Subject: Six-axis training robot arm for our automation benches

Hello,

We sell automation training benches to technical colleges from a catalogue. Teachers ask for a six-axis robot arm with a small air gripper that behaves like a factory robot. We expect to sell 300 a year.

The arm must carry 3 kg at its flange, gripper included, and reach at least 480 mm from the base axis to the wrist centre. The base should turn through 300°. We want 200°/s at base, shoulder and elbow, 280°/s at the wrist joints, and ±0.05 mm repeatability. The flange must follow ISO 9409-1-31.5-4-M5, as students fit other tools. The gripper handles blocks 40 to 46 mm wide, up to 0.15 kg.

Our benches have M10 threads on a rectangle 350 mm across and 300 mm deep; the depth varies by up to 20 mm either way. The cabinet is ours: 220 V single phase, with six drives for 1,200 W of motors in all. Its cables come up through the bench 375 mm behind the base axis. Air is 5 bar in 6 mm tube. Two people must be able to lift the complete arm, so 50 kg at most.

It stands in dry classrooms and runs up to six hours a day. Students lean close, so no moving drive parts or electric leads may lie open along the arm. When the cabinet cuts the power, the arm must hold its pose, and after ten weeks of summer break it must still know its position. Sooner or later a student will drive the base, shoulder or elbow past its limit at full speed. That may cost a cheap wear part, not a main part of the arm.

A college technician should be able to change any motor on site with hand tools.

We aim at a works cost of about €6,500 without the cabinet.

Regards,
Product manager, training benches

# The design

**1. What 3 kg at full stretch asks of the joints**

The wrist centre must lie 480 mm out. I take an upper arm of 255 mm and a forearm of 260 mm that sits 40 mm higher, with the shoulder 16 mm ahead of the base axis: 16 + 255 + √(260² + 40²) = 534 mm. The flange is 85 mm further on.

At the shoulder the payload gives 3 × 9.81 × 0.603 = 18 N m. The links beyond it add about 37 N m, estimated from their masses. I also allow 0.2 s to reach full speed. All needs below rest on estimated link masses, with the payload's centre at the flange. If it lies 100 mm further out, it asks J5 for 3 × 9.81 × 0.185 = 5.4 N m, still within the rating.

| Joint | Needs, N m | Reducer, rated / peak | Motor | Motor speed |
|---|---|---|---|---|
| J1 base | 54 in run-up | 63 / 137 | 400 W | 4,600 rpm at 230°/s |
| J2 shoulder | 55 held, 107 in run-up | 67 / 157 | 400 W | 3,830 rpm at 230°/s |
| J3 elbow | 21 held, 34 in run-up | 40 / 82 | 200 W | 4,170 rpm at 250°/s |
| J4 forearm roll | 3 held | 16 / 37 | 100 W | 5,930 rpm at 320°/s |
| J5 wrist | 3 held | 7.8 / 23 | 50 W | 4,270 rpm at 320°/s |
| J6 flange | 3, load 100 mm off axis | 7.8 / 23 | 50 W | 5,600 rpm at 420°/s |

The motors turn 6,000 rpm and add up to 1,200 W. A 200 W motor would not do at J2: 55 / 100 / 0.7 efficiency = 0.79 N m, against its 0.64. J1 needs 54 / 120 / 0.7 = 0.64 N m in run-up, all that a 200 W motor gives continuously. That leaves nothing in hand for a base that starts and stops all day, so it has the 400 W type too.

**2. Gears that do not rattle at half a metre**

A planetary gearbox with 3 arc-minutes of play moves the wrist by 0.00087 × 518 = 0.45 mm, nine times the tolerance. Every joint therefore gets a strain wave reducer with a crossed roller output bearing.

**3. Motors folded back into the links**

A 116 mm motor in line with the J2 reducer would end at least 65 + 116 = 181 mm from the middle. Beside the reducer it lies across the turret, and a toothed belt joins the two under a cover that ends at 99 mm. J1 and J3 to J5 use belts too. J6 is direct, since its motor fits inside the wrist.

**4. Forks, because the harness needs the other side**

A one-sided arm would need hollow reducers at J2, J3 and J5 too. In a fork, the reducer fills the near side and a hollow steel stub in a ball bearing carries the far side. J2, J3 and J5 can then use reducers with solid input shafts. Only J1 and J4 need hollow ones.

The J2 output hangs on eight M6 screws on a 44 mm circle. At 157 N m each carries 157 / 0.022 / 8 = 890 N, which at friction 0.15 asks for 5.9 kN of clamping. A class 12.9 screw gives more than twice that, but its head bears on only 44 mm² of cast aluminium. There 5.9 kN already makes 134 MPa, so the tightening torque must be worked out from what the casting bears.

The upper arm is two open shells, dowelled and screwed together. One closed casting would need a buried core. The price is that the J3 reducer comes out only with the halves parted.

**5. Twelve lines through the middle**

Ten motor leads and two air lines pass the J1 reducer inside an acetal sleeve of 25 mm bore. Six lines, in a bundle of up to 13.5 mm, pass J4 in a 15 mm bore. That bore sets the J4 reducer's size, not its torque. Liners with round lips protect the harness in the J2 and J3 stubs, and clips or a bush hold it on both sides of J1 to J4. Along the arm, only the gripper's coiled air line runs outside.

**6. What a runaway program hits**

- J1: a lug on the turntable meets a steel post with polyurethane pads, 0.4° beyond the ±167° range.
- J2 and J3: a hardened 12 mm pin runs in a groove between two polyurethane buffers.

I estimate 33 J for a full-speed overrun at J1 or J2, and 12 J at J3. The buffers take about 22, 20 and 6 J before hard parts meet, so the stops must be inspected after such a hit. Larger buffers must take the whole 33, 33 and 12 J with a reserve, since the link masses are estimated and a motor pushes on while its buffer yields; their size has to be worked out and tested, and thicker ones cost some travel.

**7. Without power**

Each motor has a spring-applied brake. At J2 it holds 1.27 × 100 = 127 N m against 55. Multi-turn encoders keep their counts from a lithium cell in the rear box. At 0.2 mA, ten weeks use 0.34 Ah, a small part of an AA cell. A capacitor bridges a change of cell: 0.47 F × 0.6 V / 0.2 mA is over 20 minutes.

**8. Flange, gripper and bench**

The C45 flange has the standard's 40 mm pilot and four M5 on 31.5 mm. The gripper's fingers stand 52 mm apart open and 36 mm closed. At friction 0.2, 2 × 14 N × 0.2 = 5.6 N holds a block that weighs 1.5 N.

The 400 × 400 × 10 mm steel plate has slots with 45 mm of travel for the bench screws. It also carries the air valve.

**9. Tooling that 300 arms can pay for**

- **Seven castings**, sand cast in A356 and heat-treated to T6: base, turret, two arm halves, elbow, forearm and wrist. Dies would be idle most of the year. Milled from solid, the base alone would start as a 21 kg block (200 × 221 × 174 mm). Seats and threads are milled.
- **Eight ABS covers from six moulds.** The upper arm's two covers are one part, and so are the forearm's.
- **Flat steel**, laser cut: bench plate, four motor plates, rear box and harness bracket, the last two also bent. Access cover and name plates are laser-cut aluminium, and the box bar is sawn.
- **Turned:** stubs and flange in C45, ring pulleys, J6 adapter and gripper coupling in 6061, cable sleeves, guards and liners in acetal.
- **Milled:** turntable, J5 motor plate, tool plate and fingers in 6061, stop post in C45.
- **Bought:** motors, reducers, belts, other pulleys, bearings, seals, buffers, connectors, valve, gripper, fittings, fasteners and the prop for motor changes. The encoders' battery board is made to our layout.

**Putting it together**

1. Fit the J1 drive into the base from above and below. Bolt the base to the plate, then add stop post, turntable and turret.
2. Close the arm halves round the J3 reducer and elbow. Lower the arm into the turret.
3. Slide in the J2 reducer from the near side, then bearing, stub and stop pin. Add the J2 and J3 motors.
4. Fit the J4 drive, forearm, wrist, J5 and J6 drives, and flange.
5. The harness is drawn in link by link as these go on, and tied in the forearm before the wrist closes the way to it. Clamp it with the joints at mid-travel.
6. Fit the rear box, zero the joints on their notches and gauge-pin holes, and close the covers. Add gripper and valve.

Belt-driven motors come out on their slotted plates. Their brakes go with them, so at J2, J3 and J5 the links beyond would drop: a padded telescopic prop, 220 to 580 mm long, comes in the box with the arm and is set under the loose link before a belt is slackened. The joints that still run bring the arm over it. It isn't in the model yet, and must be bought for 500 N, against 55 / 0.255 = 216 N under the elbow at full stretch. If J2 fails with the arm leaning back over the rear box, a second person holds the arm, 37 / 0.255 = 145 N at the elbow with the load off, and lets it down on to its buffer. For J1, the base must first be lifted off the plate. The J6 motor comes out with its reducer, which then has to be opened and greased again.

**Check against the brief**

- Payload 3 kg: static torques are within ratings on estimated masses; to be tested.
- Reach: met, 534 mm against 480. Base rotation: met, 334° against 300°.
- Speeds: met by gearing, 230 to 250°/s at base, shoulder and elbow against 200, and 320 to 420°/s at the wrist joints against 280. At 320°/s J4 has only 1% of motor speed in hand.
- Repeatability and six hours a day: to be tested.
- Flange standard: met in its sizes. A 5 mm pin keeps the gripper from turning. Pressed into the flange it would stand 3 mm proud, and other tools would need a hole for it. It is therefore pressed into the gripper's coupling, slides 4 mm into the flange and leaves with the gripper.
- Block width: met, the fingers go from 52 to 36 mm for blocks of 40 to 46. Block weight: met at rest, 5.6 N against 1.5. J2's run-up alone asks for 0.15 × (9.81 + 20 × 0.7) = 3.6 N; all joints at once are still to be worked out, and the controller's run-up with a block set by that. Even at rest the gripper lets go near 0.6 kg, far below the arm's rating.
- Bench threads: met, ±22 mm in the front slots. The valve's air fitting stands close to one rear screw, so a shorter depth is taken up at the front. Cabinet: met, 1,200 W. The plugs end 307 mm behind the base axis, ahead of the cable opening but 107 mm beyond the plate.
- Air supply: met, with a 6 mm tube fitting on the valve.
- Mass: met, about 41 kg against 50.
- No open belts or leads along the arm: met.
- Holding the pose: met by brake torque. Memory over ten weeks: to be tested.
- Overrun: not met on these estimates. The buffers do not take all the energy.
- Motor change on site: open. It can be done with hand tools and the prop, but a second person must help at J2 if the arm leans back, and at J1 to lift the arm, about 28 kg, off its plate. The brief speaks of one technician, so the buyer has yet to say whether a helper will do. A new J1 or J4 belt means drawing the harness out.
- Cost: not costed. Motors, reducers and castings must be priced against the €6,500 before release. Sand casting, shared moulds, laser-cut plates and solid-shaft reducers serve it.

Other trade-offs:

- With J3 more than 55° down, the controller must keep J4 within 20° of 0° or 180°, or the forearm's corners meet the upper arm. An overrun would do the same before the buffer is reached, so that buffer must stop the elbow short of 55° even when squeezed, which costs 5° of travel and, with the pin 38 mm from the axis, 1.5° more for each millimetre of squeeze.
- The shoulder behind the J5 bearing is 2.5 mm thick, less if the core shifts. Its least thickness must be agreed with the foundry, and checked against the force that presses the bearing in.
- The turret's near cheek is heavy at its outer front corner, so the first castings are X-rayed there. If they show pores, the corner needs a chill or a feeder.

**Hard stops**

The model that follows still has the small buffers and the elbow's full downward travel. Both hold up its release.

design.py (build123d, millimetres) builds the pieces and their assembly, and ends with product, the parts list, where each made piece names the folder of its shop programs. Its other words: bodies: what moves as one, the first standing still; joins: how the copies of a body hold; joints: a tree, each at 0 in the pose drawn; couples: gears, screws, belts and cables; cables: drawn only; order: each copy with the way it comes from, and how far; show: about six seconds of the product at work; stands: false if it is held, hung or bolted down; mounted: what a wall, door or bench holds; yearly: how many are made in a year; spec: the ratings, loads, sizes and flows of such a product; drives: what moves each axis; tools: tool points with their payload; unit: two parts of one bought reducer or screw. Part 1 of 5:

FILE: design.py
"""Six-axis training arm, 3 kg, on its bench plate with a pneumatic gripper. The arm faces -x; belts lie on the -y side, the harness on the +y side."""
import functools
import math
from typing import NamedTuple

from build123d import *


# ---------------------------------------------------------------- axes
BENCH, PLATE_T = 13, 10  # the bench's top: its M10 screws go that far into it
J2_HEIGHT, J2_AHEAD = 355, 16  # over the mounting face, ahead of J1
UPPER_ARM, ELBOW_RISE, FOREARM, FLANGE_REACH = 255, 40, 260, 85
DRAFT, SHUT_OFF, STOCK, LEAD_IN = 1, 4, 2, 0.5
COVER_WALL, COVER_SEAT, WELL_R, CAST_GAP = 2.5, 2.5, 4.8, 1  # a cover keeps the gap from every face that stays as cast
COVER_BLEND = 1.5  # inside, where two walls of a cover meet
# Each axis is zeroed in the pose as drawn: a 4 mm blade in a pair of notches on J1, J4 and J6, a 5 mm gauge pin through the far side of the fork on J2, J3 and J5
ZERO_NOTCH, ZERO_PIN, ZERO_DEPTH = (4, 2.5, 4), 5, 5  # the notch's width, depth and length

# ---------------------------------------------------------------- bench plate and base
PLATE, PLATE_CHAMFER, PLATE_SLOTS, PLATE_SLOT = 400, 10, (300, 350), (56, 11)
FOOT, FOOT_T, FOOT_GRIP, FOOT_PITCH, FOOT_CORNER = 200, 15, 13.5, 180, 4
BASE_D, BASE_H, BASE_WALL, BASE_DECK, BASE_BLEND = 198, 174, 6, 8, 6
J1_SEAT, J1_BOSS_D, J1_BOSS_Z = 164, 124, 152
J1_PLATE_Z, J1_RIB = 123, (-85, -36, 33, 45)  # ribs that carry the motor plate: x from, to, y from, to
BOX_W, BOX_H, BOX_JOINT, BOX_DEPTH, BOX_T, BOX_GAP, BOX_CORNER_GAP = 140, 160, 121, 60, 2, 2, 0.5
BOX_POSTS = [(y, z) for y in (-59, 59) for z in (12, 144)]  # standoffs
BOX_BAR, BOX_BAR_X, BOX_BAR_SCREWS = 8, 125.5, (-36, 36)  # a square bar ties the box's top to its sides
SOCKETS = [(-38, 72), (18, 72)]  # power and signal
SOCKET_CUT, SOCKET_PITCH = (35, 60), (32, 83)  # panel cut-out and screws of a size 10 B housing
STOP_X, STOP_Z, STOP_FOOT, STOP_PITCH, STOP_GRIP = 110, 157, (20, 56, 17), 40, 9  # the J1 stop
STOP_BLADE, STOP_BACK, STOP_BLEND, STOP_PAD = 8, (7, 28), 3, (10, 18, 11)  # its blade, the wall behind that, and a pad's width, height and thickness
VALVE_AT, NAME_PLATE_AT, NAME_PLATE = (130, -137), (150, 46), (25, 28, 0.5)
RATING_PLATE_AT, RATING_PLATE = (16, -172), (84, 50, 0.6)
GROMMET_AT, GROMMET, AIR_PORTS = (161, 135), (8, 5, 12, 1.8), [(133, 24), (152, 24)]  # the grommet's hole, bore, flange and its thickness
BOARD, BOARD_AT, BOARD_PITCH, BOARD_LIFT, BOARD_HEADER = (96, 34, 1.6), (0, 138), 86, 10, (26, 11.5)
BOARD_CELL, CELL_PEGS, CELL_PEG_D = (-30, -7), [(2.75, 6), (49.25, -6)], 2.65  # an AA cell's holder
BRACKET_X, BRACKET_W, BRACKET_Z, BRACKET_T = 97, 18, (38, 78), 5
BASE_EARTH, BOX_EARTH, EARTH_WASHER_T, EARTH_LUG_T, NUT_M4 = (-36, 142), (-10, 16), 0.5, 0.75, (7, 3.2)
# P-clips: bore, and from there to the screw. Twelve leads pass in base and turret, ten in the upper arm, eight in the elbow and two at the wrist
BASE_CLIP, ARM_CLIP, ELBOW_CLIP, WRIST_CLIP = (18, 16.5), (16, 15.5), (14, 14.5), (7, 12)
CLIP_BAND, CLIP_W, CLIP_TAB, CLIP_LIFT = 2.3, 12, 1.6, 6  # under the far covers they stand on spacers
TURRET_CLIP_Z, ARM_CLIP_Z, ELBOW_CLIP_AT, WRIST_CLIP_AT = 92, 163, (36.5, 18), (71, -28.5)
BUNDLE, BUSH, BUSH_NECK = 13.5, (21, 4), (16.5, 6.5)  # the harness through J4, and the square bush that holds it in the forearm

# ---------------------------------------------------------------- turntable and turret (z from the turret's underside)
TABLE_Z, TABLE_T, TABLE_PILOT, LUG_R, LUG_W = 175, 17, (100, 3), 110, 14
TURRET_Z = TABLE_Z + TABLE_T
SHOULDER = (-J2_AHEAD, J2_HEIGHT - TURRET_Z)
CHEEK_R, CHEEK_IN, CHEEK_DECK, CHEEK_OUT, CHEEK_EDGE = 60, 47, 56, 68, 2
TURRET_FRONT, TURRET_REAR, TURRET_RIM, TURRET_SHELF, TURRET_WALL, TURRET_BOLTS, TURRET_GRIP = -68, 72, 12, 17, 5, 180, 7
SADDLE = [(-68, 68), (-22, 98), (72, 96)]  # the floor between the cheeks
SHOULDER_COVER = [(68, 58.8), (76, 58.2), (83, 56), (89, 52), (93.5, 46.5), (97, 38), (98.6, 26)]  # y, radius about J2
SHOULDER_COVER_SCREWS = [(-66, 125), (-62, 57), (64.5, 55), (50, 125)]

# ---------------------------------------------------------------- upper arm (from J2)
HUB_R, FORK_R, FLANK_R, ARM_WALL, ARM_EDGE = 60, 50, 490, 4.5, 2
HUB_HALF, FORK_IN, ARM_DECK_IN, ARM_DECK, FAR_DECK, ARM_HALF = 45, 50, 56, 62, 66, 82
FLARE_AT, FLARE_R, FLARE_BLEND = 200, (109, 124), 6  # the arm flares on a cone about this point
FORK_FLOOR, FORK_LIP_R, FORK_SLOPE, HALF_GRIP = 184, 14, (-46, 141, -25.4), 25  # the fork's front lip slopes to let the forearm down on to its buffer
FORK_HOLES = [(-24.5, 203.5), (24.5, 203.5)]  # spare M4 threads through the far prong
ARM_POCKET = (65, 102, 9)  # width, lower end, corner
J3_LIFT, J3_LIFT_AT = 3, 40  # the J3 motor is drawn out that far and then lifted, so that its plugs pass over the cover's rim
ARM_COVER = [(0, 0), (5, 0.8), (9.5, 2.8), (12.8, 6), (14.4, 10), (15, 15)]  # height, inset
ARM_COVER_SCREWS = [(side * x, z) for x, z in ((32.5, 101.5), (42, 251)) for side in (-1, 1)]
ARM_WELL_LANDS = (3.5, 6)  # the heights from which the lower and the upper wells lie open

# ---------------------------------------------------------------- elbow (from J3)
ELBOW_HALF, ELBOW_R, ELBOW_FRONT, ELBOW_REAR, ELBOW_SEAM, ELBOW_WALL = 48, 49, -90, 45, 53, 4.5
NOSE_X, NOSE_R, NOSE_BACK, ELBOW_BLEND, NOSE_BLEND = -100, 46, -84, 10, 6
CAP_TOP, CAP_CORNER, CAP_EDGE, CAP_DRAFT, CAP_TOE, BROW_EDGE = 110, 36, 7, 0.55, 8, 3  # the seam turns up behind the housing's front wall, its brow
SEAM_LEAN = 3.5  # there it leans forward, and the halves of the cap's mould shut on that slope
J4_PLATE_X, J4_PAD, ELBOW_CAP_SCREWS = -72, (69.5, 83), [(-69, 59), (22, 59)]

# ---------------------------------------------------------------- forearm and wrist (from J5)
FORE_R, FORE_HIGH, FORE_KNEE, FORE_END, ROOT_R, ROOT_X = 40, 46.5, 88, 141, 45.8, FOREARM + NOSE_X - 1
FORE_IN, FORE_DECK, FORE_HALF, FORE_GAP_X, FORE_WALL = 37.5, 43, 50, 62, 5
FORE_COVER = [(0, 0), (12.5, 4.5), (14.7, 6.8), (15.5, 10)]  # height, inset
GATE_PAD = (6, 1.5)  # width and height
FORE_COVER_REAR, FORE_WELL_LANDS = (133, 39), (6.5, 4.5)  # its rear screws; the heights from which the front and the rear wells lie open
AIR_OUTLETS, UNION, UNION_NUT = [(93, -16), (93, 16)], (10, 1, 7.5, 21.5), (14, 3)  # bulkhead unions: thread, pitch, short and long end; their nuts
WRIST_R, WRIST_HALF, WRIST_NOSE_R, WRIST_NOSE, WRIST_BORE, WRIST_SEAM, WRIST_CAP_HALF = 40, 36, 35.5, 48, 57, -4, 28
WRIST_BLEND, NOSE_EDGE, WRIST_CROWN = 3, 1, (21.2, 46.7, 6)  # the cap's crown over the J6 encoder: radius, top, edge
WRIST_HOOD, WRIST_LEAD_WAY = (37, 17.5, 32), (27.5, -15.5)  # the cap's hood over the J6 plugs: x, half width, top; room for their leads: x, floor
WRIST_BOSS = (48, 1.5, 45)  # inside the far cheek, behind the J5 bearing's shoulder: diameter, height, slope of its rim
ADAPTER_FLANGE, ADAPTER_BOSS, SHAFT_SEAL, J6_HUB = 3, 4, (18, 5), 14  # the J6 motor's adapter, its lip seal, and the wave generator's hub

# ---------------------------------------------------------------- flange and gripper (z from the flange's face)
FLANGE_D, FLANGE_PILOT, FLANGE_BORE, FLANGE_PCD, FLANGE_PIN = 52, (40, 5), (20, 6), 31.5, 5  # ISO 9409-1-31.5-4-M5
COUPLING_D, COUPLING_T, COUPLING_SKIRT = 52, 11, 4.5
TOOL_PLATE, TOOL_PLATE_T = (-19, 39, 30), 14
GRIPPER, JAW, JAW_OUT, JAW_STROKE = (40, 50, 32), (34, 7, 45), 41, 8
FINGER, FINGER_TOP = (32, 8, 49), 34


class Motor(NamedTuple):
    watts: int
    frame: float
    flange: float
    length: float
    pilot: float
    circle: float
    screw: int
    shaft: float
    stub: float
    torque: float
    grams: int


class Reducer(NamedTuple):
    """z runs toward the output, from the flange's face on the input side."""
    size: int
    ratio: int
    flange: float
    thick: float
    circle: float
    count: int
    screw: int
    body: float
    back: float  # length of the body behind the flange
    face: float  # z of the output's face
    out: float
    out_circle: float
    out_count: int
    out_screw: int
    seal: float  # bore of the O-ring in the output's face
    shaft: float
    end: float  # of the input shaft, behind the flange
    bore: float
    rated: float
    peak: float
    grams: tuple  # housing, flexspline with output, wave generator


class Belt(NamedTuple):
    pitch: int
    width: float
    teeth: int
    driver: int
    driven: int
    level: float  # its middle, behind the reducer's flange


class Stub(NamedTuple):
    """A hollow stub and its bearing; y of the deck that it is screwed to, and of the side of the link that it carries."""
    journal: float
    bearing: float
    pilot: float
    circle: float
    screw: int
    bore: float
    deck: float
    link: float
    boss: float
    play: float  # of its pilot


class Stop(NamedTuple):
    """A pin in the far side of a fork runs in a groove of the link between two buffers, and touches them at the joint's angles in ends."""
    radius: float
    angle: float
    ends: tuple
    top: float
    length: float
    link: float
    buffer: float
    seats: float  # radius on which the buffers lie


M400 = Motor(400, 60, 7, 116, 50, 70, 5, 14, 30, 1.27, 1500)
M200 = Motor(200, 60, 7, 97, 50, 70, 5, 14, 30, 0.64, 1100)
M100 = Motor(100, 40, 5, 101.4, 30, 46, 4, 8, 25, 0.32, 640)
M50 = Motor(50, 40, 5, 87.4, 30, 46, 4, 8, 25, 0.16, 530)
R1 = Reducer(25, 80, 110, 9, 102, 12, 4, 90, 26.5, 21, 76, 57, 12, 4, 67, 42, 33.5, 29, 63, 137, (920, 350, 380))
R2 = Reducer(25, 100, 110, 9, 102, 12, 4, 90, 3, 43, 76, 44, 8, 6, 62, 14, 18, 0, 67, 157, (930, 510, 240))
R3 = Reducer(20, 100, 90, 8, 84, 12, 3, 74, 8, 34, 62, 32, 8, 5, 50, 14, 24, 0, 40, 82, (580, 300, 170))
R4 = Reducer(17, 100, 80, 7, 74, 12, 3, 64, 16, 20, 54, 40, 12, 3, 47, 32, 20, 19, 16, 37, (360, 130, 170))  # of the flat series
R5 = Reducer(14, 80, 70, 7, 63, 12, 3, 52, 2, 21, 40, 24, 8, 3, 31, 8, 11.5, 0, 7.8, 23, (310, 95, 65))
R6 = Reducer(14, 80, 70, 13, 63, 8, 3, 52, 0, 23.5, 40, 30, 12, 3, 50, 8, 0, 16, 7.8, 23, (300, 80, 65))
B1, B2, B3, B4, B5 = Belt(5, 9, 53, 24, 36, 34), Belt(5, 9, 72, 24, 24, 10.5), Belt(3, 9, 120, 40, 40, 16.5), Belt(3, 6, 64, 36, 40, 22), Belt(3, 6, 84, 24, 24, 7)
J2_MOTOR_X, J3_SEAT, BEARING_W, STUB_FLANGE, OUT_PILOT = 28, 61, 7, 3, 2
LARGE_PLATE_T, SMALL_PLATE_T, J5_BOSS, BELT_TRAVEL, RING_WEB, STUB_PLAY = 5, 4, 6, 3, 6.5, 0.7
# A motor has two keyed sockets side by side, each with an angled plug: height, width, length
PLUG, PLUG_SOCKET, PLUG_PITCH, PLUG_LEAD, PLUG_BARB = (12, 12.5, 20), (4.5, 9.5, 10), 13, 4, 0.4  # the lead leaves that high over the motor
KEYS, KEYWAY, SHORT_KEY = {14: (5, 2), 8: (3, 1.2)}, (9, 14), 6  # keys by shaft: width, height over it; the small frame's keyway: from the flange, length
LINER_WALL, LINER_FLANGE, LINER_LIP, GUARD_LIP, BARB = 2, 3, 4, 6, 0.35  # acetal pieces that the harness rubs on: their lips' radii, and the barbs that keep them
SLEEVE_SLITS, LINER_SLITS = (6, 2, 10), (12, 2.5, 12)  # they part each barbed end into fingers that a hand can snap in: count, width, depth
FIT, PRESS, PIN_FLOAT, O_RING, GROOVE = 0.02, 0.02, 1, 1.5, (2, 1.2)  # play of a pilot; a bearing's K7 seat, as H7 under size; travel of a second pin's slot; cord; its groove's width and depth
# The J2 and J3 stubs centre themselves in their bearings before they are screwed tight
S2, S3 = Stub(50, 65, 66, 75, 4, 42, CHEEK_DECK, HUB_HALF, 14, 0.3), Stub(40, 52, 53, 62, 4, 33, FAR_DECK, ELBOW_HALF, 14, 0.3)
S5 = Stub(25, 37, 38, 46, 3, 19, FORE_DECK, WRIST_HALF, 13, FIT)
CENTRE_PIN = (8, 12)  # pressed into a link (P7); its other half slides into the solid output (F7)
STOP2 = Stop(49.5, 90, (-110.5, 91), CHEEK_OUT, 32, HUB_HALF, 20, 45.5)
STOP3 = Stop(38, 270, (-60.3, 106), FAR_DECK, 26, ELBOW_HALF, 16, 37)
STOP_PIN, STOP_PIN_OVER, BUFFER_T = 12, 0.015, 10  # the pin is m6
# HTD profiles: back of the belt, land under the pitch line, half a tooth, the pulley's groove (width, depth, tip radius), flange (thickness, rise)
HTD = {3: (0.8, 0.38, [(0.35, 1.15), (0.88, 0.55), (1.1, 0)], (2.05, 1.3, 0.3), (1, 2)),
       5: (1.17, 0.57, [(0.58, 1.94), (1.44, 0.97), (1.8, 0)], (3.2, 2.2, 0.5), (1.25, 2.5))}
HTD_FLANK = 6
PITCH = {3: 0.5, 4: 0.7, 5: 0.8, 6: 1, 8: 1.25, 10: 1.5}
CLEAR = {3: 3.4, 4: 4.5, 5: 5.5, 6: 6.6, 8: 9}
HEAD = {3: 5.5, 4: 7, 5: 8.5, 6: 10, 8: 13, 10: 16}
SOCKET = {3: 2.5, 4: 3, 5: 4, 6: 5, 8: 6, 10: 8}
WAYS = {"+X": (1, 0, 0), "-X": (-1, 0, 0), "+Y": (0, 1, 0), "-Y": (0, -1, 0), "+Z": (0, 0, 1), "-Z": (0, 0, -1)}


# ---------------------------------------------------------------- drawing aids
def plane(axis, level):
    """The sketch plane across an axis: its coordinates are (y, z), (x, z) or (x, y)."""
    return {"X": Plane.YZ.offset(level), "Y": Plane.XZ.offset(-level), "Z": Plane.XY.offset(level)}[axis]


def point(axis, level, at):
    return plane(axis, level).from_local_coords(at)


def facing(side, at, toward=None):
    """A place whose z looks toward that side."""
    return Plane(at, x_dir=WAYS[toward or ("+Y" if side[1] == "X" else "+X")], z_dir=WAYS[side]).location


def ring(circle, count, start=0, centre=(0, 0)):
    return [polar(circle / 2, start + 360 * k / count, centre) for k in range(count)]


def polar(radius, angle, centre=(0, 0)):
    return centre[0] + radius * math.cos(math.radians(angle)), centre[1] + radius * math.sin(math.radians(angle))


def corners(u, v, centre=(0, 0)):
    return [(centre[0] + a * u, centre[1] + b * v) for a, b in ((1, 1), (-1, 1), (-1, -1), (1, -1))]


def rounded(*points):
    """A polygon of (u, v) or (u, v, corner radius)."""
    with BuildSketch() as outline:
        Polygon(*[p[:2] for p in points], align=None)
        for p in points:
            if len(p) > 2:
                fillet(outline.vertices().sort_by_distance((*p[:2], 0))[0], p[2])
    return outline.sketch


def oblong(u0, u1, v0, v1, radius=0):
    return rounded(*[(u, v, radius) if radius else (u, v) for u, v in ((u0, v0), (u1, v0), (u1, v1), (u0, v1))])


def slab(width, length, radius):
    return oblong(-width / 2, width / 2, -length / 2, length / 2, radius)


def disc(d, centre=(0, 0)):
    with BuildSketch() as outline:
        with Locations(centre):
            Circle(d / 2)
    return outline.sketch


def slot(centre, travel, width, angle=0):
    with BuildSketch() as outline:
        with Locations(centre):
            SlotCenterToCenter(travel, width, rotation=angle)
    return outline.sketch


def pad(outline, axis, start, end, taper=0, mode=Mode.ADD):
    """Extrudes an outline along an axis of the part in hand; with a taper it narrows from the start."""
    way = Vector(WAYS["+" + axis]) * (1 if end > start else -1)
    faces = [face if face.normal_at().dot(way) > 0 else -face for face in (plane(axis, start) * outline).faces()]
    return extrude(faces, abs(end - start), taper=taper, mode=mode)


def pad_both(outline, axis, half, mode=Mode.ADD):
    """A shape with draft to both sides of the parting."""
    with BuildPart() as both:
        pad(outline, axis, 0, half, DRAFT)
        pad(outline, axis, 0, -half, DRAFT)
    return add(both.part, mode=mode)


def trim(outline, axis, half, stock):
    """Ends the part in hand at its machined faces; with stock, that far beyond them and with draft."""
    if stock:
        with BuildSketch() as raw:
            offset(outline, stock + half * math.tan(math.radians(DRAFT)), kind=Kind.INTERSECTION)
        pad_both(raw.sketch, axis, half, Mode.INTERSECT)
    else:
        pad(outline, axis, -half, half, mode=Mode.INTERSECT)


def turned(profile, axis=Axis.Z, mode=Mode.ADD):
    """Revolves a profile of (r, z)."""
    return revolve((Plane.XZ * rounded(*profile)).faces(), axis, mode=mode)


def edges_at(part, half):
    """Those that lie that far to either side of the middle plane."""
    return part.edges().filter_by(lambda e: all(math.isclose(abs((e @ share).Y), half, abs_tol=0.01) for share in (0, 0.5, 1)))


class Holes(NamedTuple):
    """Like holes that are cut from one side, their mouths at a level. kind: drill, tap, ream, pocket (flat floor) or seat (bored H7, with a lead-in)."""
    side: str
    level: float
    points: list
    d: float
    depth: float
    kind: str = "drill"
    fine: float = 0

    def pitch(self):
        return self.fine or PITCH[self.d]

    def places(self, lift=0):
        return [facing(self.side, point(self.side[1], self.level, at)) * Pos(0, 0, lift) for at in self.points]

    def drilled(self):
        """Diameter and full depth of the drill."""
        if self.kind == "tap":
            return round(round((self.d - self.pitch()) * 10 + 0.01) / 10, 1), self.depth + 2.5 * self.pitch()
        return (round(self.d - 0.2, 1), self.depth + 1) if self.kind == "ream" else (self.d, self.depth)

    def profile(self):
        r, (drill, deep) = self.d / 2, self.drilled()
        mouth = [(0, 0), (r + LEAD_IN, 0), (r, -LEAD_IN)] if self.kind == "seat" else [(0, 0), (r, 0)]
        pilot = [(drill / 2, -self.depth), (drill / 2, -deep)] if drill < self.d else []
        tip = 0 if self.kind in ("pocket", "seat") else drill / 2 / math.tan(math.radians(70))
        return [*mouth, (r, -self.depth), *pilot, (0, -deep - tip)]


class Pocket(NamedTuple):
    """An outline that is milled from one side, from a level down."""
    side: str
    level: float
    outline: object
    depth: float


def cut(features):
    """Takes holes and pockets out of the part in hand."""
    for feature in features.values():
        if isinstance(feature, Pocket):
            floor = feature.level - feature.depth * sum(WAYS[feature.side])
            pad(feature.outline, feature.side[1], feature.level, floor, mode=Mode.SUBTRACT)
        else:
            with BuildPart() as tool:
                turned(feature.profile())
            add([place * tool.part for place in feature.places()], mode=Mode.SUBTRACT)


def centres(belt):
    """Distance between the pulleys of a belt."""
    a = belt.pitch * (belt.teeth - (belt.driver + belt.driven) / 2) / 4
    return a + math.sqrt(a * a - (belt.pitch * (belt.driven - belt.driver) / math.tau) ** 2 / 2)


def motor_holes(motor, centre=(0, 0), start=45):
    """Four screws on the large frame, two on the small one."""
    return ring(motor.circle, 4 if motor.frame > 40 else 2, start, centre)


def flange_holes(reducer, centre=(0, 0)):
    return ring(reducer.circle, reducer.count, 180 / reducer.count, centre)


def output_holes(reducer, centre=(0, 0)):
    return ring(reducer.out_circle, reducer.out_count, 180 / reducer.out_count, centre)


def stub_holes(stub, centre=(0, 0)):
    return ring(stub.circle, 6, 0, centre)


def bearing_seat(stub):
    """In the far side of a link: the seat of its support bearing, and the bore through which the output's screws are reached."""
    return {"bearing seat": Holes("+Y", stub.link, [(0, 0)], stub.bearing - PRESS, BEARING_W, "seat"),
            "cable bore": Holes("+Y", stub.link, [(0, 0)], stub.bearing - 4, stub.boss + 1, "pocket")}


def output_seat(reducer, side, mouth, face, web, centre=(0, 0)):
    """In a link that hangs on a reducer: room for its body, and the screws' holes. A hollow output is centred by its rim;
    a solid one by a pin, whose hole is reamed from the far side, in one set-up with the support bearing's seat or the dowels."""
    inward = -sum(WAYS[side])
    rim = Holes(side, face - inward * OUT_PILOT, [centre], reducer.out, OUT_PILOT, "seat")
    pinned = {"room for the output": rim._replace(d=reducer.out + 1, kind="pocket"), "centre pin": Holes("+Y", face + web, [centre], CENTRE_PIN[0] - PRESS, web + 0.5, "ream")}
    return {"room for the reducer": Holes(side, mouth, [centre], reducer.body + 2, abs(face - mouth) - OUT_PILOT, "pocket"),
            **({"output pilot": rim} if reducer.bore else pinned),
            "output screws": Holes(side, face, output_holes(reducer, centre), CLEAR[reducer.out_screw], web + STOCK + 0.5)}


def zero_notch(side, level, radius, centre=(0, 0)):
    """In the +y side of a link's rim."""
    (width, depth, length), angle = ZERO_NOTCH, 0 if side[1] == "X" else 90
    return {"zero notch": Pocket(side, level, slot(polar(radius - depth + width, angle, centre), width, width, angle), length)}


def buffer_angles(stop):
    seat, apart = stop.seats, (STOP_PIN + stop.buffer) / 2
    beyond = math.degrees(math.acos((stop.radius ** 2 + seat ** 2 - apart ** 2) / (2 * stop.radius * seat)))
    return stop.angle + stop.ends[0] - beyond, stop.angle + stop.ends[1] + beyond


def buffer_seats(stop):
    return [polar(stop.seats, angle) for angle in buffer_angles(stop)]


def stop_groove(stop):
    """The buffers' seats are wider than the groove, and keep them."""
    start, end = buffer_angles(stop)
    inside = math.degrees(stop.buffer / 4 / stop.radius)
    with BuildSketch() as outline:
        with BuildLine(mode=Mode.PRIVATE):
            track = CenterArc((0, 0), stop.radius, start + inside, end - start - 2 * inside)
        SlotArc(track, STOP_PIN + 1)
        with Locations(buffer_seats(stop)):
            Circle(stop.buffer / 2)
    return {"stop groove": Pocket("+Y", stop.link, outline.sketch, BUFFER_T)}


J2_ZERO, J3_ZERO, J5_ZERO = (49, 255), (42, 90), (33, 0)  # radius and angle of the gauge pin's holes
J1_MOTOR = (-centres(B1), 0)
J2_MOTOR = (J2_MOTOR_X, SHOULDER[1] - math.sqrt(centres(B2) ** 2 - (J2_MOTOR_X - SHOULDER[0]) ** 2))
J2_BELT_ANGLE = math.degrees(math.atan2(SHOULDER[1] - J2_MOTOR[1], SHOULDER[0] - J2_MOTOR[0]))
J3_MOTOR = (0, UPPER_ARM - centres(B3))
J4_MOTOR = (0, ELBOW_RISE + centres(B4))
J5_MOTOR = (centres(B5), 0)
J2_FACE, J3_FACE, J5_FACE = -CHEEK_DECK - R2.thick + R2.face, -J3_SEAT + R3.face, -FORE_DECK - R5.thick + R5.face
J1_FACE, J4_FACE = J1_SEAT + R1.face - TABLE_Z, FOREARM + NOSE_X - R4.face
J2_WEB, J3_WEB, J4_WEB, J5_WEB = 10, 8, 7.5, 4.5
SLEEVE_FLANGE, SLEEVE_WALL = {R1: (40, 2), R4: (30, 2)}, 1.5
GUARD_GAP, GUARD_BEAD, GUARD_GRIP = 1, 2, 5  # a sleeve's guard stands off the pulley's screws; the width of its bead, and how far the sleeve goes in


# ---------------------------------------------------------------- base
BOX_MID = (BOX_H + BOX_GAP) / 2
FOOT_PINS = [(-80, 72), (80, -72)]
J1_PLATE_SCREWS = [(x, y) for x in (-42, -56) for y in (-39, 39)]
CLAMP_SCREWS = [(BRACKET_X, 44), (BRACKET_X, 60)]
STOP_SCREWS = [(0, -STOP_PITCH / 2), (0, STOP_PITCH / 2)]
BASE_CUTS = {
    "motor plate pads": Pocket("-Z", J1_PLATE_Z - STOCK, oblong(-64, -28, -54, 54, 9), STOCK),
    "motor plate screws": Holes("-Z", J1_PLATE_Z, J1_PLATE_SCREWS, 5, 10, "tap"),
    "foot screws": Holes("-Z", 0, corners(FOOT_PITCH / 2, FOOT_PITCH / 2), CLEAR[8], FOOT_T + 3),
    "washer seats": Holes("+Z", FOOT_T + 1, corners(FOOT_PITCH / 2, FOOT_PITCH / 2), 17, FOOT_T + 1 - FOOT_GRIP, "pocket"),
    "foot pin": Holes("-Z", 0, FOOT_PINS[:1], 6, 8, "ream"),
    "slot of the second pin": Pocket("-Z", 0, slot(FOOT_PINS[1], PIN_FLOAT, 6 + FIT, math.degrees(math.atan2(*FOOT_PINS[1][::-1]))), 8),
    "flange recess": Holes("+Z", BASE_H, [(0, 0)], R1.flange + 2, BASE_H - J1_SEAT, "pocket"),
    "reducer seat": Holes("+Z", J1_SEAT, [(0, 0)], R1.body, J1_SEAT - J1_BOSS_Z + 1, "seat"),
    "reducer screws": Holes("+Z", J1_SEAT, flange_holes(R1), R1.screw, J1_SEAT - J1_BOSS_Z + 1.5, "tap"),
    **zero_notch("+Z", BASE_H, BASE_D / 2),
    "stop seat": Pocket("+Z", BOX_H + 2, oblong(STOP_X - STOP_FOOT[0] / 2 - 0.2, BOX_JOINT + 6, -STOP_FOOT[1] / 2 - 0.1, STOP_FOOT[1] / 2 + 0.1, 4.5), BOX_H + 2 - STOP_Z),
    "stop screws": Holes("+Z", STOP_Z, [(STOP_X, y) for _, y in STOP_SCREWS], 6, 13.5, "tap"),
    "standoffs": Holes("+X", BOX_JOINT, BOX_POSTS, 4, 9.5, "tap"),
    "earth screw": Holes("+X", BOX_JOINT, [BASE_EARTH], 4, 9, "tap"),
    "clamp screws": Holes("-Y", -BOX_W / 2, CLAMP_SCREWS, CLEAR[3], BASE_WALL + 1),
}


def base_body(stock=0):
    with BuildPart() as body:
        with BuildPart(mode=Mode.PRIVATE) as foot:
            pad_both(oblong(-FOOT / 2 - 1, FOOT / 2 + 1, -stock - 4, FOOT_T + 1.7), "Y", FOOT / 2)
            fillet(foot.edges().filter_by(Axis.Z).filter_by(lambda e: abs(e.center().Y) > 1), FOOT_CORNER)
        with BuildPart(mode=Mode.PRIVATE) as blend:
            turned([(0, 1), (FOOT, 1), (FOOT, FOOT_T - 0.5), (BASE_D / 2, FOOT_T - 0.5, BASE_BLEND), (BASE_D / 2, 2 * FOOT_T), (0, 2 * FOOT_T)])
            pad(oblong(0.3 - FOOT / 2, FOOT / 2 - 0.3, 0.3 - FOOT / 2, FOOT / 2 - 0.3, 50), "Z", 0, BASE_H, mode=Mode.INTERSECT)
        add([foot.part, blend.part])
        pad(disc(BASE_D), "Z", 0, BASE_H + stock + 4)
        pad_both(oblong(0, BOX_JOINT + stock + 4, -stock - 4, BOX_H + 0.6), "Y", BOX_W / 2)
        trim(oblong(-FOOT, BOX_JOINT, 0, BASE_H), "Y", FOOT / 2 + 1, stock)
    return body.part


def base_room(stock=0, reach=5):
    with BuildPart() as room:
        turned([(0, -reach), (BASE_D / 2 - BASE_WALL, -reach), (BASE_D / 2 - BASE_WALL, BASE_H - BASE_DECK, 6), (J1_BOSS_D / 2, BASE_H - BASE_DECK, 5),
                (J1_BOSS_D / 2, J1_BOSS_Z, 3),
                (R1.body / 2 - STOCK, J1_BOSS_Z), (R1.body / 2 - STOCK, J1_SEAT + STOCK), (R1.flange / 2 - 1, J1_SEAT + STOCK), (R1.flange / 2 - 1, BASE_H + reach),
                (0, BASE_H + reach)])
        with BuildSketch(mode=Mode.PRIVATE) as way:
            add(oblong(-BOX_W / 2 + BASE_WALL, BOX_W / 2 - BASE_WALL, 8, BOX_H - 14))
            with Locations(*BOX_POSTS, BASE_EARTH):
                Circle(7, mode=Mode.SUBTRACT)
        pad(way.sketch, "X", J1_BOSS_D / 2, BOX_JOINT + reach)
        for side in (-1, 1):
            x0, x1, y0, y1 = J1_RIB
            pad(oblong(x0 - 10, x1, side * y0, side * y1, 4) - disc(R1.body + 6), "Z", J1_PLATE_Z, BASE_H, mode=Mode.SUBTRACT)
            if stock:
                pad(oblong(-62, x1, side * y0, side * y1, 4) - disc(R1.body + 6), "Z", J1_PLATE_Z - stock, J1_PLATE_Z, mode=Mode.SUBTRACT)
    return room.part


def make_base():
    with BuildPart() as base:
        add(base_body())
        add(base_room(), mode=Mode.SUBTRACT)
        cut(BASE_CUTS)
    return base.part


# ---------------------------------------------------------------- turntable and turret
TURRET_SCREWS = [polar(TURRET_BOLTS / 2, middle + turn) for middle in (0, 180) for turn in (-23, 0, 23)]
TURRET_SIDE_SCREWS = corners(22, 86)
TURRET_PIN = [(-45, -55)]
TABLE_CUTS = {
    "room for the flange screws": Holes("-Z", 0, [(0, 0)], R1.flange + 2, 3.5, "pocket"),
    **output_seat(R1, "-Z", 0, J1_FACE, TABLE_T + TABLE_PILOT[1] - J1_FACE),
    "sleeve flange": Holes("-Z", J1_FACE, [(0, 0)], SLEEVE_FLANGE[R1][0], SLEEVE_FLANGE[R1][1], "pocket"),
    "cable bore": Holes("-Z", J1_FACE, [(0, 0)], SLEEVE_FLANGE[R1][0] - 5, TABLE_T + TABLE_PILOT[1] - J1_FACE + 0.5, "pocket"),
    **zero_notch("-Z", 0, BASE_D / 2),
    "turret screws": Holes("+Z", TABLE_T, TURRET_SCREWS + TURRET_SIDE_SCREWS, 5, 12, "tap"),
    "turret pin": Holes("+Z", TABLE_T, TURRET_PIN, 6, 7, "ream"),
}


def table_outline():
    with BuildSketch() as outline:
        Circle(BASE_D / 2)
        add(oblong(-LUG_R, 0, -LUG_W / 2, LUG_W / 2, 1))
        fillet(outline.vertices().filter_by(lambda v: -BASE_D / 2 < v.X < 0), 3.5)
    return outline.sketch


def make_turntable():
    with BuildPart() as table:
        pad(table_outline(), "Z", 0, TABLE_T)
        pad(disc(TABLE_PILOT[0] - 0.04), "Z", TABLE_T, TABLE_T + TABLE_PILOT[1])
        chamfer(table.edges().group_by(Axis.Z)[-1], LEAD_IN)
        cut(TABLE_CUTS)
    return table.part


def cheek_outline(radius, front, rear, bottom, bulge=9):
    """A cheek from the side: round about J2, with a straight front and a bowed back."""
    def tangent(x, side):
        dx, dz = x - SHOULDER[0], bottom - SHOULDER[1]
        return math.degrees(math.atan2(dz, dx) + side * math.acos(radius / math.hypot(dx, dz)))
    back = tangent(rear, 1) + bulge
    with BuildSketch() as outline:
        with BuildLine():
            crown = ThreePointArc(polar(radius, tangent(front, -1), SHOULDER), polar(radius, 90, SHOULDER), polar(radius, back, SHOULDER))
            TangentArc(crown @ 1, (rear, bottom), tangent=crown % 1)
            Polyline((rear, bottom), (front, bottom), crown @ 0)
        make_face()
    return outline.sketch


def cheek_pocket(inset=0):
    with BuildSketch() as outline:
        add(disc(R2.flange + 1 - 2 * inset, SHOULDER))
        add(rounded((-54 + inset, TURRET_SHELF + 1 + inset, 7), (60 - inset, TURRET_SHELF + 1 + inset, 7), (60 - inset, 98, 20), (26 - inset, 150), (-54 + inset, 150)))
    return outline.sketch


def far_cheek_pocket(inset=0):
    """It ends over the stub's flange, where the whole cheek carries the stop pin."""
    with BuildSketch() as outline:
        add(cheek_pocket(inset))
        add(oblong(-BASE_D, BASE_D, 0, SHOULDER[1] + STOP2.radius - STOP_PIN / 2 - 1.5 - inset), mode=Mode.INTERSECT)
        fillet(outline.vertices().group_by(Axis.Y)[-1], 8)
    return outline.sketch


TURRET_CLIP_AT = (SHOULDER[0] + BASE_CLIP[1], TURRET_CLIP_Z)
J2_PLATE_SCREWS = [(-11, 30), (-11, 76), (46, 92)]
J2_WINDOW = Pos(*J2_MOTOR) * (oblong(-M400.frame / 2 - PLUG[0] - 2, 31, -16, 16, 5) + oblong(-32, 31, -32, 33, 6))  # the motor passes with its plugs
TURRET_CUTS = {
    "pilot": Holes("-Z", 0, [(0, 0)], TABLE_PILOT[0], TABLE_PILOT[1] + 2, "seat"),
    "pin": Holes("-Z", 0, TURRET_PIN, 6, 6, "ream"),
    "screws": Holes("-Z", 0, TURRET_SCREWS + TURRET_SIDE_SCREWS, CLEAR[5], TURRET_RIM + 1),
    "sunk heads": Holes("+Z", TURRET_SHELF + 6, TURRET_SCREWS, 10, TURRET_SHELF + 6 - TURRET_GRIP, "pocket"),
    "sunk heads under the covers": Holes("+Z", TURRET_RIM + 2, TURRET_SIDE_SCREWS, 10, TURRET_RIM + 2 - TURRET_GRIP, "pocket"),
    "belt pocket": Pocket("-Y", -CHEEK_OUT, cheek_pocket(), CHEEK_OUT - CHEEK_DECK),
    "motor window": Pocket("-Y", -CHEEK_DECK, J2_WINDOW, CHEEK_DECK - CHEEK_IN + 6),
    "reducer seat": Holes("-Y", -CHEEK_DECK, [SHOULDER], R2.body, CHEEK_DECK - CHEEK_IN + 2, "seat"),
    "reducer screws": Holes("-Y", -CHEEK_DECK, flange_holes(R2, SHOULDER), R2.screw, CHEEK_DECK - CHEEK_IN + 1.5, "tap"),
    "motor plate screws": Holes("-Y", -CHEEK_DECK, J2_PLATE_SCREWS, 4, 7.2, "tap"),
    "near cover screws": Holes("-Y", -CHEEK_OUT, SHOULDER_COVER_SCREWS, 3, 7, "tap"),
    "cable pocket": Pocket("+Y", CHEEK_OUT, far_cheek_pocket(), CHEEK_OUT - CHEEK_DECK),
    "stub seat": Holes("+Y", CHEEK_DECK, [SHOULDER], S2.pilot, CHEEK_DECK - CHEEK_IN + 2, "seat"),
    "stub screws": Holes("+Y", CHEEK_DECK, stub_holes(S2, SHOULDER), S2.screw, CHEEK_DECK - CHEEK_IN + 1.5, "tap"),
    "stop pin": Holes("+Y", STOP2.top, [polar(STOP2.radius, STOP2.angle, SHOULDER)], STOP_PIN, STOP2.top - CHEEK_IN + 1, "ream"),
    "zero hole": Holes("+Y", CHEEK_DECK, [polar(*J2_ZERO, SHOULDER)], ZERO_PIN, CHEEK_DECK - CHEEK_IN + 1, "ream"),
    "harness clip": Holes("+Y", CHEEK_DECK, [TURRET_CLIP_AT], 5, 9, "tap"),
    "far cover screws": Holes("+Y", CHEEK_OUT, SHOULDER_COVER_SCREWS, 3, 7, "tap"),
}


def turret_body(stock=0):
    with BuildPart() as body:
        pad_both(cheek_outline(CHEEK_R, TURRET_FRONT, TURRET_REAR + 1, 2), "Y", CHEEK_OUT + stock)
        pad_both(rounded((-BASE_D, -stock - 4), (BASE_D, -stock - 4), (BASE_D, TURRET_SHELF + 0.5), (TURRET_REAR, TURRET_SHELF + 0.5, 6), (TURRET_REAR - 3, 45),
                         (TURRET_FRONT + 1, 45),
                         (TURRET_FRONT - 0.5, TURRET_SHELF + 0.5, 16), (-BASE_D, TURRET_SHELF + 0.5)), "Y", CHEEK_OUT + stock)
        pad_both(oblong(-BASE_D, BASE_D, -stock - 4, TURRET_RIM + 1.2), "Y", BASE_D / 2 + 1)
        pad(disc(BASE_D), "Z", -TURRET_RIM, J2_HEIGHT, mode=Mode.INTERSECT)
        trim(oblong(-BASE_D, BASE_D, 0, J2_HEIGHT), "Y", BASE_D / 2 + 1, stock)
    return body.part


def turret_gap(reach=20):
    (x0, z0), (x1, z1), (x2, z2) = SADDLE
    with BuildPart() as gap:
        pad(rounded((x0 - reach, z0 - 16), (x0 - 3, z0 - 16), (x0 + 1, z0 + 1, 12), (x1, z1, 40), (x2 - 8, z2, 10), (x2, z2 - 24), (x2 + reach, z2 - 24),
                    (x2 + reach, SHOULDER[1] + CHEEK_R + reach),
                    (x0 - reach, SHOULDER[1] + CHEEK_R + reach)), "Y", -CHEEK_IN, CHEEK_IN)
    return gap.part


def turret_room(reach=5):
    (x0, z0), (x1, z1), (x2, z2) = SADDLE
    with BuildPart() as room:
        section = rounded((x0 + TURRET_WALL, 8, 4), (x2 - TURRET_WALL - 2, 8, 4), (x2 - TURRET_WALL - 6, z2 - TURRET_WALL - 1, 6),
                          (x1 + 2, z1 - TURRET_WALL - 1, 30), (x0 + TURRET_WALL, z0 - 3, 8))
        pad(section, "Y", -CHEEK_IN, CHEEK_IN)
        pad(disc(11, TURRET_CLIP_AT), "Y", CHEEK_IN - 6, CHEEK_IN, mode=Mode.SUBTRACT)  # the boss of the clip's screw
        pad(disc(TABLE_PILOT[0] - 2 * STOCK), "Z", -reach, 12)
        pad(rounded((-50, 21, 6), (58.9, 21, 5), (58.9, 85, 5), (-20, 85, 10), (-50, 68, 6)), "Y", CHEEK_IN - 1, CHEEK_OUT + reach)  # way of the harness, and room for the motor's end
        pad(oblong(J2_MOTOR[0] - 29, J2_MOTOR[0] + 28, J2_MOTOR[1] - 29, J2_MOTOR[1] + 30, 6), "Y", 1 - CHEEK_IN, -CHEEK_OUT - reach)
    return room.part


def turret_casting(stock=0, reach=5):
    with BuildPart() as casting:
        add(turret_body(stock))
        add(turret_gap(), mode=Mode.SUBTRACT)
        fillet(edges_at(casting, CHEEK_IN).filter_by(lambda e: e.bounding_box().max.Z > SHOULDER[1] - CHEEK_R), CHEEK_EDGE)
        add(turret_room(reach), mode=Mode.SUBTRACT)
    return casting.part


def make_turret():
    with BuildPart() as turret:
        add(turret_casting())
        cut(TURRET_CUTS)
    return turret.part


def screw_wells(points, ties, axis, base, top, skin):
    """Pillars inside a cover's skin, each tied to the walls beside it, with sunk holes for M3 cap screws."""
    way = 1 if top > base else -1
    with BuildPart() as pillars:
        for (u, v), (du, dv) in zip(points, ties):
            pad(oblong(u - WELL_R + min(du, 0), u + WELL_R + max(du, 0), v - WELL_R + min(dv, 0), v + WELL_R + max(dv, 0), WELL_R - 0.2), axis, base, top, -DRAFT)
        add(skin, mode=Mode.INTERSECT)
    add(pillars.part)
    for at in points:
        pad(disc(CLEAR[3], at), axis, base - way, top, mode=Mode.SUBTRACT)
        pad(disc(HEAD[3] + 0.6, at), axis, base + way * COVER_SEAT, top + way, -DRAFT, Mode.SUBTRACT)


def sideways(points, low=None):
    """Ties toward the nearer side wall; below a level, to the end wall too."""
    return [(math.copysign(15, u), -15 * (low is not None and v < low)) for u, v in points]


def shoulder_skin(side, wall=0):
    """The cover follows the base's round at its foot, and flattens toward J2."""
    sections = []
    for k, (y, radius) in enumerate(SHOULDER_COVER):
        lean = (y - CHEEK_OUT) / (BASE_D / 2 - CHEEK_OUT)
        level = y - wall * lean
        half = math.sqrt((BASE_D / 2 - wall) ** 2 - (level if k else y) ** 2) if not wall or k < 6 else 9
        front = half * (1 + (TURRET_FRONT + 1.2 + 72) / -72 * max(0, 1 - 3 * lean))
        sections.append(plane("Y", side * level) * cheek_outline(radius - wall * math.sqrt(1 - lean * lean), -front, half,
                TURRET_RIM + CAST_GAP + wall + 0.6 * lean, 9 - 3 * lean))
    with BuildPart() as skin:
        loft(sections)
        if wall:
            fillet(skin.edges().filter_by(lambda e: e.bounding_box().max.Z < TURRET_SHELF and abs(e.center().Y) > CHEEK_OUT + 1), COVER_BLEND)
    return skin.part


def shoulder_cover(side):
    with BuildPart() as cover:
        skin = shoulder_skin(side)
        add(skin)
        add(shoulder_skin(side, COVER_WALL), mode=Mode.SUBTRACT)
        screw_wells(SHOULDER_COVER_SCREWS, sideways(SHOULDER_COVER_SCREWS), "Y", side * CHEEK_OUT, side * BASE_D / 2, skin)
        if side > 0:  # a rib keeps the J2 stop pin in
            with BuildPart(mode=Mode.PRIVATE) as rib:
                pad(Pos(*SHOULDER) * oblong(-0.6, 0.6, STOP2.radius, CHEEK_R), "Y", CHEEK_OUT, BASE_D / 2, -CAP_DRAFT)
                add(skin, mode=Mode.INTERSECT)
            add(rib.part)
    return cover.part


def make_near_shoulder_cover():
    return shoulder_cover(-1)


def make_far_shoulder_cover():
    return shoulder_cover(1)


# ---------------------------------------------------------------- upper arm
def arm_outline(inset=0):
    """Hub and fork, joined by hollow flanks."""
    hub, fork, flank = HUB_R - inset, FORK_R - inset, FLANK_R + inset
    z = ((flank + hub) ** 2 - (flank + fork) ** 2 + UPPER_ARM ** 2) / (2 * UPPER_ARM)
    x = math.sqrt((flank + hub) ** 2 - z * z)
    low, high = Vector(x, z) * (hub / (flank + hub)), Vector(0, UPPER_ARM) + Vector(x, z - UPPER_ARM) * (fork / (flank + fork))
    with BuildSketch() as outline:
        with BuildLine():
            ThreePointArc((-low.X, low.Y), (0, -hub), low)
            ThreePointArc(low, (x - flank, z), high)
            ThreePointArc(high, (0, UPPER_ARM + fork), (-high.X, high.Y))
            ThreePointArc((-high.X, high.Y), (flank - x, z), (-low.X, low.Y))
        make_face()
    return outline.sketch


def arm_flare(side, wall=0):
    """All that lies outside the hub's flat side and the cone up to the cover."""
    top, foot = (r - wall * 1.1 for r in FLARE_R)
    section = rounded((top - 4, side * (ARM_HALF + 9)), (top, side * ARM_HALF), (foot, side * (HUB_HALF - wall), FLARE_BLEND + wall),
                      (2 * FLARE_AT, side * (HUB_HALF - wall)), (2 * FLARE_AT, side * (ARM_HALF + 9)))
    with BuildPart() as flare:
        revolve((Pos(0, 0, FLARE_AT) * section).faces(), Axis((0, 0, FLARE_AT), (0, 1, 0)), 180)
    return flare.part


def arm_pocket(inset=0):
    width, low, corner = ARM_POCKET
    return oblong(-width / 2 + inset, width / 2 - inset, low + inset, UPPER_ARM, corner) + disc(R3.body + 1 - 2 * inset, (0, UPPER_ARM))


def arm_deck():
    """The deeper part of the near pocket, below the boss of the J3 reducer."""
    with BuildSketch() as outline:
        add(arm_pocket() - disc(R3.flange + 14, (0, UPPER_ARM)))
        fillet(outline.vertices().group_by(Axis.Y)[-1], 5.5)
    return outline.sketch


J3_BACK = J3_SEAT + R3.back + 1
HALF_SCREWS = {"hub": [polar(52, angle) for angle in (150, 240, 300, 30)], "fork": [(-20, 175), (20, 175)]}
HALF_PINS = [(0, -53), (0, 175)]
ELBOW_AT, J3_PLATE_SCREWS = (0, UPPER_ARM), corners(25, 8, (0, 184))
J3_WINDOW = oblong(-32, 32, J3_MOTOR[1] - 32.5, J3_MOTOR[1] + 32.5, 8)  # the motor goes in and out under the cover
J3_HEADROOM = oblong(-28, 28, J3_MOTOR[1] + 18, J3_MOTOR[1] + M200.frame / 2 + J3_LIFT + 2, 6.5)
J3_PLUG_WAY = J3_MOTOR[1] - M200.frame / 2 - PLUG[0] + J3_LIFT - 0.5

NEAR_ARM_CUTS = {
    "screws": Holes("+Y", 0, HALF_SCREWS["hub"] + HALF_SCREWS["fork"], 5, 12, "tap"),
    "pins": Holes("+Y", 0, HALF_PINS, 5, 7, "ream"),
    "seat of the output screws": Holes("+Y", J2_FACE + J2_WEB + STOCK, [(0, 0)], 62, STOCK, "pocket"),
    "flange recess": Holes("+Y", STOCK - FORK_IN, [ELBOW_AT], R3.flange + 1, J3_SEAT - FORK_IN + STOCK, "pocket"),
    "reducer seat": Holes("+Y", -J3_SEAT, [ELBOW_AT], R3.body, R3.back + 1, "seat"),
    "reducer screws": Holes("+Y", -J3_SEAT, flange_holes(R3, ELBOW_AT), R3.screw, 9, "tap"),
    **output_seat(R2, "-Y", -HUB_HALF, J2_FACE, J2_WEB),
    "belt pocket": Pocket("-Y", -ARM_HALF, arm_pocket(), ARM_HALF - J3_BACK),
    "deck of the motor plate": Pocket("-Y", -J3_BACK, arm_deck(), J3_BACK - ARM_DECK),
    "motor window": Pocket("-Y", -ARM_DECK, J3_WINDOW, ARM_DECK - ARM_DECK_IN + 1),
    "way of the motor's plugs": Pocket("-Y", -ARM_HALF, oblong(-19, 19, J3_PLUG_WAY, J3_MOTOR[1] - 24, 5.5), ARM_HALF - ARM_DECK_IN + 1),
    "room to lift the motor": Pocket("-Y", -ARM_DECK, J3_HEADROOM, ARM_DECK - ARM_DECK_IN + 1),
    "motor plate screws": Holes("-Y", -ARM_DECK, J3_PLATE_SCREWS, 4, 8.5, "tap"),
    "cover screws": Holes("-Y", -ARM_HALF, ARM_COVER_SCREWS, 3, 7, "tap"),
}
# The J2 bearing's seat is bored last, with the halves dowelled and screwed together, true to the centre pin's hole; they then stay a pair
FAR_ARM_CUTS = {
    "pin": Holes("-Y", 0, HALF_PINS[:1], 5, 7, "ream"),
    "slot of the second pin": Pocket("-Y", 0, slot(HALF_PINS[1], PIN_FLOAT, 5 + FIT, 90), 6),
    "screws": Holes("-Y", 0, HALF_SCREWS["hub"] + HALF_SCREWS["fork"], CLEAR[5], HALF_GRIP + 1),
    "datum bore": Holes("-Y", HUB_HALF - S2.boss, [(0, 0)], S2.bearing - 4, S2.boss - BEARING_W + 1, "seat"),
    "bearing seat": bearing_seat(S2)["bearing seat"],
    "hub screw wells": Holes("+Y", HUB_HALF, HALF_SCREWS["hub"], 10, HUB_HALF - HALF_GRIP, "pocket"),
    **stop_groove(STOP2),
    "J2 zero hole": Holes("+Y", HUB_HALF, [polar(*J2_ZERO)], ZERO_PIN, ZERO_DEPTH, "ream"),
    "cable pocket": Pocket("+Y", ARM_HALF, arm_pocket(), ARM_HALF - FAR_DECK),
    "fork screw wells": Holes("+Y", FAR_DECK, HALF_SCREWS["fork"], 10, FAR_DECK - HALF_GRIP, "pocket"),
    "stub seat": Holes("-Y", FORK_IN, [ELBOW_AT], S3.pilot, FAR_DECK - FORK_IN + 1, "seat"),
    "stub screws": Holes("+Y", FAR_DECK, stub_holes(S3, ELBOW_AT), S3.screw, 8.5, "tap"),
    "stop pin": Holes("+Y", STOP3.top, [polar(STOP3.radius, STOP3.angle, ELBOW_AT)], STOP_PIN, STOP3.top - FORK_IN + 1, "ream"),
    "J3 zero hole": Holes("+Y", ARM_HALF, [polar(*J3_ZERO, ELBOW_AT)], ZERO_PIN, ARM_HALF - FORK_IN + 1, "ream"),
    "spare threads": Holes("+Y", FAR_DECK, FORK_HOLES, 4, FAR_DECK - FORK_IN + 1.5, "tap"),
    "harness clip": Holes("+Y", FAR_DECK, [(ARM_CLIP[1], ARM_CLIP_Z)], 5, FAR_DECK - ARM_DECK_IN + 2, "tap"),
    "cover screws": Holes("+Y", ARM_HALF, ARM_COVER_SCREWS, 3, 7, "tap"),
}


def fork_gap():
    """Between the prongs, from the side."""
    x0, z0, x1 = FORK_SLOPE
    low = FORK_FLOOR - 2 * FORK_LIP_R
    return rounded((-FORK_R * 2, z0), (x0, z0), (x1, FORK_FLOOR, FORK_LIP_R), (42, FORK_FLOOR, FORK_LIP_R), (42, low), (FORK_R * 2, low),
                   (FORK_R * 2, UPPER_ARM * 2), (-FORK_R * 2, UPPER_ARM * 2))


def arm_body(side, stock=0):
    with BuildPart() as body:
        pad(arm_outline(), "Y", stock, -ARM_HALF - stock, DRAFT)
        add(arm_flare(-1), mode=Mode.SUBTRACT)
        fillet(body.edges(Select.NEW).filter_by(lambda e: abs(e.center().Y) < ARM_HALF - 2 and (abs(e.center().X) > FORK_R / 2 or e.center().Z < 0)), ARM_EDGE)
        if side > 0:
            mirror(about=Plane.XZ, mode=Mode.REPLACE)
    return body.part


def arm_room(side, reach=5):
    """What a half encloses, and the gap of the fork."""
    with BuildPart() as room:
        with BuildSketch(mode=Mode.PRIVATE) as inside:
            add(arm_outline(ARM_WALL))
            add(rounded((-FORK_R * 2, -UPPER_ARM), (FORK_R * 2, -UPPER_ARM), (FORK_R * 2, J3_MOTOR[1] + 33), (-27, J3_MOTOR[1] + 33), (-31, J3_MOTOR[1] + 29),
                        (-FORK_R * 2, 20)), mode=Mode.INTERSECT)
            add([slot(polar(57, math.degrees(math.atan2(z, x))), 10, 14, math.degrees(math.atan2(z, x))) for x, z in HALF_SCREWS["hub"] + HALF_PINS[:1]],
                mode=Mode.SUBTRACT)
        pad(inside.sketch, "Y", -side * reach, side * ARM_DECK_IN)
        add(arm_flare(side, ARM_WALL + 0.5), mode=Mode.SUBTRACT)
        if side < 0:  # room to lift the J3 motor, and the boss on the J2 reducer
            pad(J3_HEADROOM, "Y", J3_LIFT_AT + 2 - ARM_DECK, -ARM_DECK_IN)
            pad(disc(R2.body + 14) + oblong(-HUB_R, HUB_R, -HUB_R, 34), "Y", -HUB_HALF, J2_FACE + J2_WEB, mode=Mode.SUBTRACT)
        else:  # the boss of the bearing and the stop groove, and the harness's way out
            pad(disc(2 * HUB_R - 2), "Y", HUB_HALF, HUB_HALF - S2.boss, mode=Mode.SUBTRACT)
            pad(oblong(-24, 24, ARM_POCKET[1] + STOCK, 156, 8), "Y", ARM_DECK_IN - 1, FAR_DECK + reach)
        pad(fork_gap(), "Y", -side * reach, side * FORK_IN)
    return room.part


def arm_casting(side, stock=0):
    with BuildPart() as casting:
        add(arm_body(side, stock))
        add(arm_room(side), mode=Mode.SUBTRACT)
        fillet(edges_at(casting, FORK_IN).filter_by(lambda e: e.bounding_box().max.Z > FORK_FLOOR + FORK_LIP_R), ARM_EDGE)
    return casting.part


def make_near_arm_half():
    with BuildPart() as half:
        add(arm_casting(-1))
        cut(NEAR_ARM_CUTS)
    return half.part


def make_far_arm_half():
    with BuildPart() as half:
        add(arm_casting(1))
        cut(FAR_ARM_CUTS)
    return half.part


def arm_cover_outline(inset):
    with BuildSketch() as outline:
        add(arm_outline(2.6 + inset))
        add(disc(2 * (FLARE_R[0] - 1 - inset * 0.8), (0, FLARE_AT)) + oblong(-HUB_R, HUB_R, FLARE_AT, 2 * UPPER_ARM), mode=Mode.INTERSECT)
        fillet(outline.vertices().group_by(Axis.Y)[0], 5)
    return outline.sketch


def lofted_skin(outline, rows, wall=0):
    """Through rows of (height, inset), on the -y side of its rim."""
    top = rows[-1][0]
    with BuildPart() as skin:
        loft([plane("Y", -high * (top - wall) / top) * outline(inset + wall * (1 - 0.6 * (high / top) ** 2)) for high, inset in rows], ruled=len(rows) < 5)
    return skin.part


def lofted_cover(outline, rows, screws, ties, lands):
    """Above its land each well opens through the side wall, where it would run out in a feather edge."""
    top, half = -rows[-1][0] - 1, HEAD[3] / 2
    with BuildPart() as cover:
        skin = add(lofted_skin(outline, rows))
        add(lofted_skin(outline, rows, COVER_WALL), mode=Mode.SUBTRACT)
        screw_wells(screws, ties, "Y", 0, top, skin)
        for (x, z), (dx, dz), land in zip(screws, ties, lands):
            mouth = oblong(x - half + min(dx, 0), x + half + max(dx, 0), z - half + min(dz, 0), z + half + max(dz, 0), half - 0.1)
            pad(mouth, "Y", -land, top, -DRAFT, Mode.SUBTRACT)
    return cover.part


def make_arm_cover():
    return lofted_cover(arm_cover_outline, ARM_COVER, ARM_COVER_SCREWS, sideways(ARM_COVER_SCREWS, FLARE_AT), [ARM_WELL_LANDS[z > FLARE_AT] for _, z in ARM_COVER_SCREWS])


# ---------------------------------------------------------------- elbow
NOSE = (0, ELBOW_RISE)
J4_PLATE_SCREWS = [(-32, 76), (32, 76)]
J4_SHAFT_ROOM = M100.stub - (J4_PLATE_X + SMALL_PLATE_T - NOSE_BACK) + 1
ELBOW_LUG = ELBOW_HALF - COVER_WALL - 0.2
ELBOW_CUTS = {
    **output_seat(R3, "-Y", -ELBOW_HALF, J3_FACE, J3_WEB),
    "near cap pads": Holes("-Y", -ELBOW_LUG - STOCK, ELBOW_CAP_SCREWS, 11, STOCK, "pocket"),
    "near cap screws": Holes("-Y", -ELBOW_LUG, ELBOW_CAP_SCREWS, 3, 8.5, "tap"),
    **bearing_seat(S3),
    **stop_groove(STOP3),
    "zero hole": Holes("+Y", ELBOW_HALF, [polar(*J3_ZERO)], ZERO_PIN, ZERO_DEPTH, "ream"),
    "seat of the output screws": Holes("+Y", J3_FACE + J3_WEB + STOCK, [(0, 0)], 44, STOCK, "pocket"),
    "far cap pads": Holes("+Y", ELBOW_LUG + STOCK, ELBOW_CAP_SCREWS, 11, STOCK, "pocket"),
    "far cap screws": Holes("+Y", ELBOW_LUG, ELBOW_CAP_SCREWS, 3, 8.5, "tap"),
    "reducer seat": Holes("-X", NOSE_X, [NOSE], R4.body, NOSE_BACK - NOSE_X + 1, "seat"),
    "reducer screws": Holes("-X", NOSE_X, flange_holes(R4, NOSE), R4.screw, 10, "tap"),
    **zero_notch("-X", NOSE_X, NOSE_R, NOSE),
    "harness clip": Holes("-X", ELBOW_CLIP_AT[0], [(ELBOW_CLIP[1], ELBOW_CLIP_AT[1])], 5, 7, "tap"),
    "motor plate screws": Holes("+X", J4_PLATE_X, J4_PLATE_SCREWS, 4, 9, "tap"),
    "room for the motor's shaft": Holes("+X", NOSE_BACK, [J4_MOTOR], M100.shaft + BELT_TRAVEL, J4_SHAFT_ROOM),
}


def elbow_outline(inset=0, top=ELBOW_SEAM):
    with BuildSketch() as outline:
        with BuildLine():
            barrel = CenterArc((0, 0), ELBOW_R - inset, 180, 184)
            Polyline(barrel @ 1, (ELBOW_REAR + 0.8 - inset, top), (inset - ELBOW_R, top), barrel @ 0)
        make_face()
    return outline.sketch


def trough(radius, top):
    """The elbow's section about J4: round below, upright above."""
    with BuildSketch() as outline:
        with BuildLine():
            belly = CenterArc(NOSE, radius, 180, 180)
            Polyline(belly @ 1, (radius, top), (-radius, top), belly @ 0)
        make_face()
    return outline.sketch
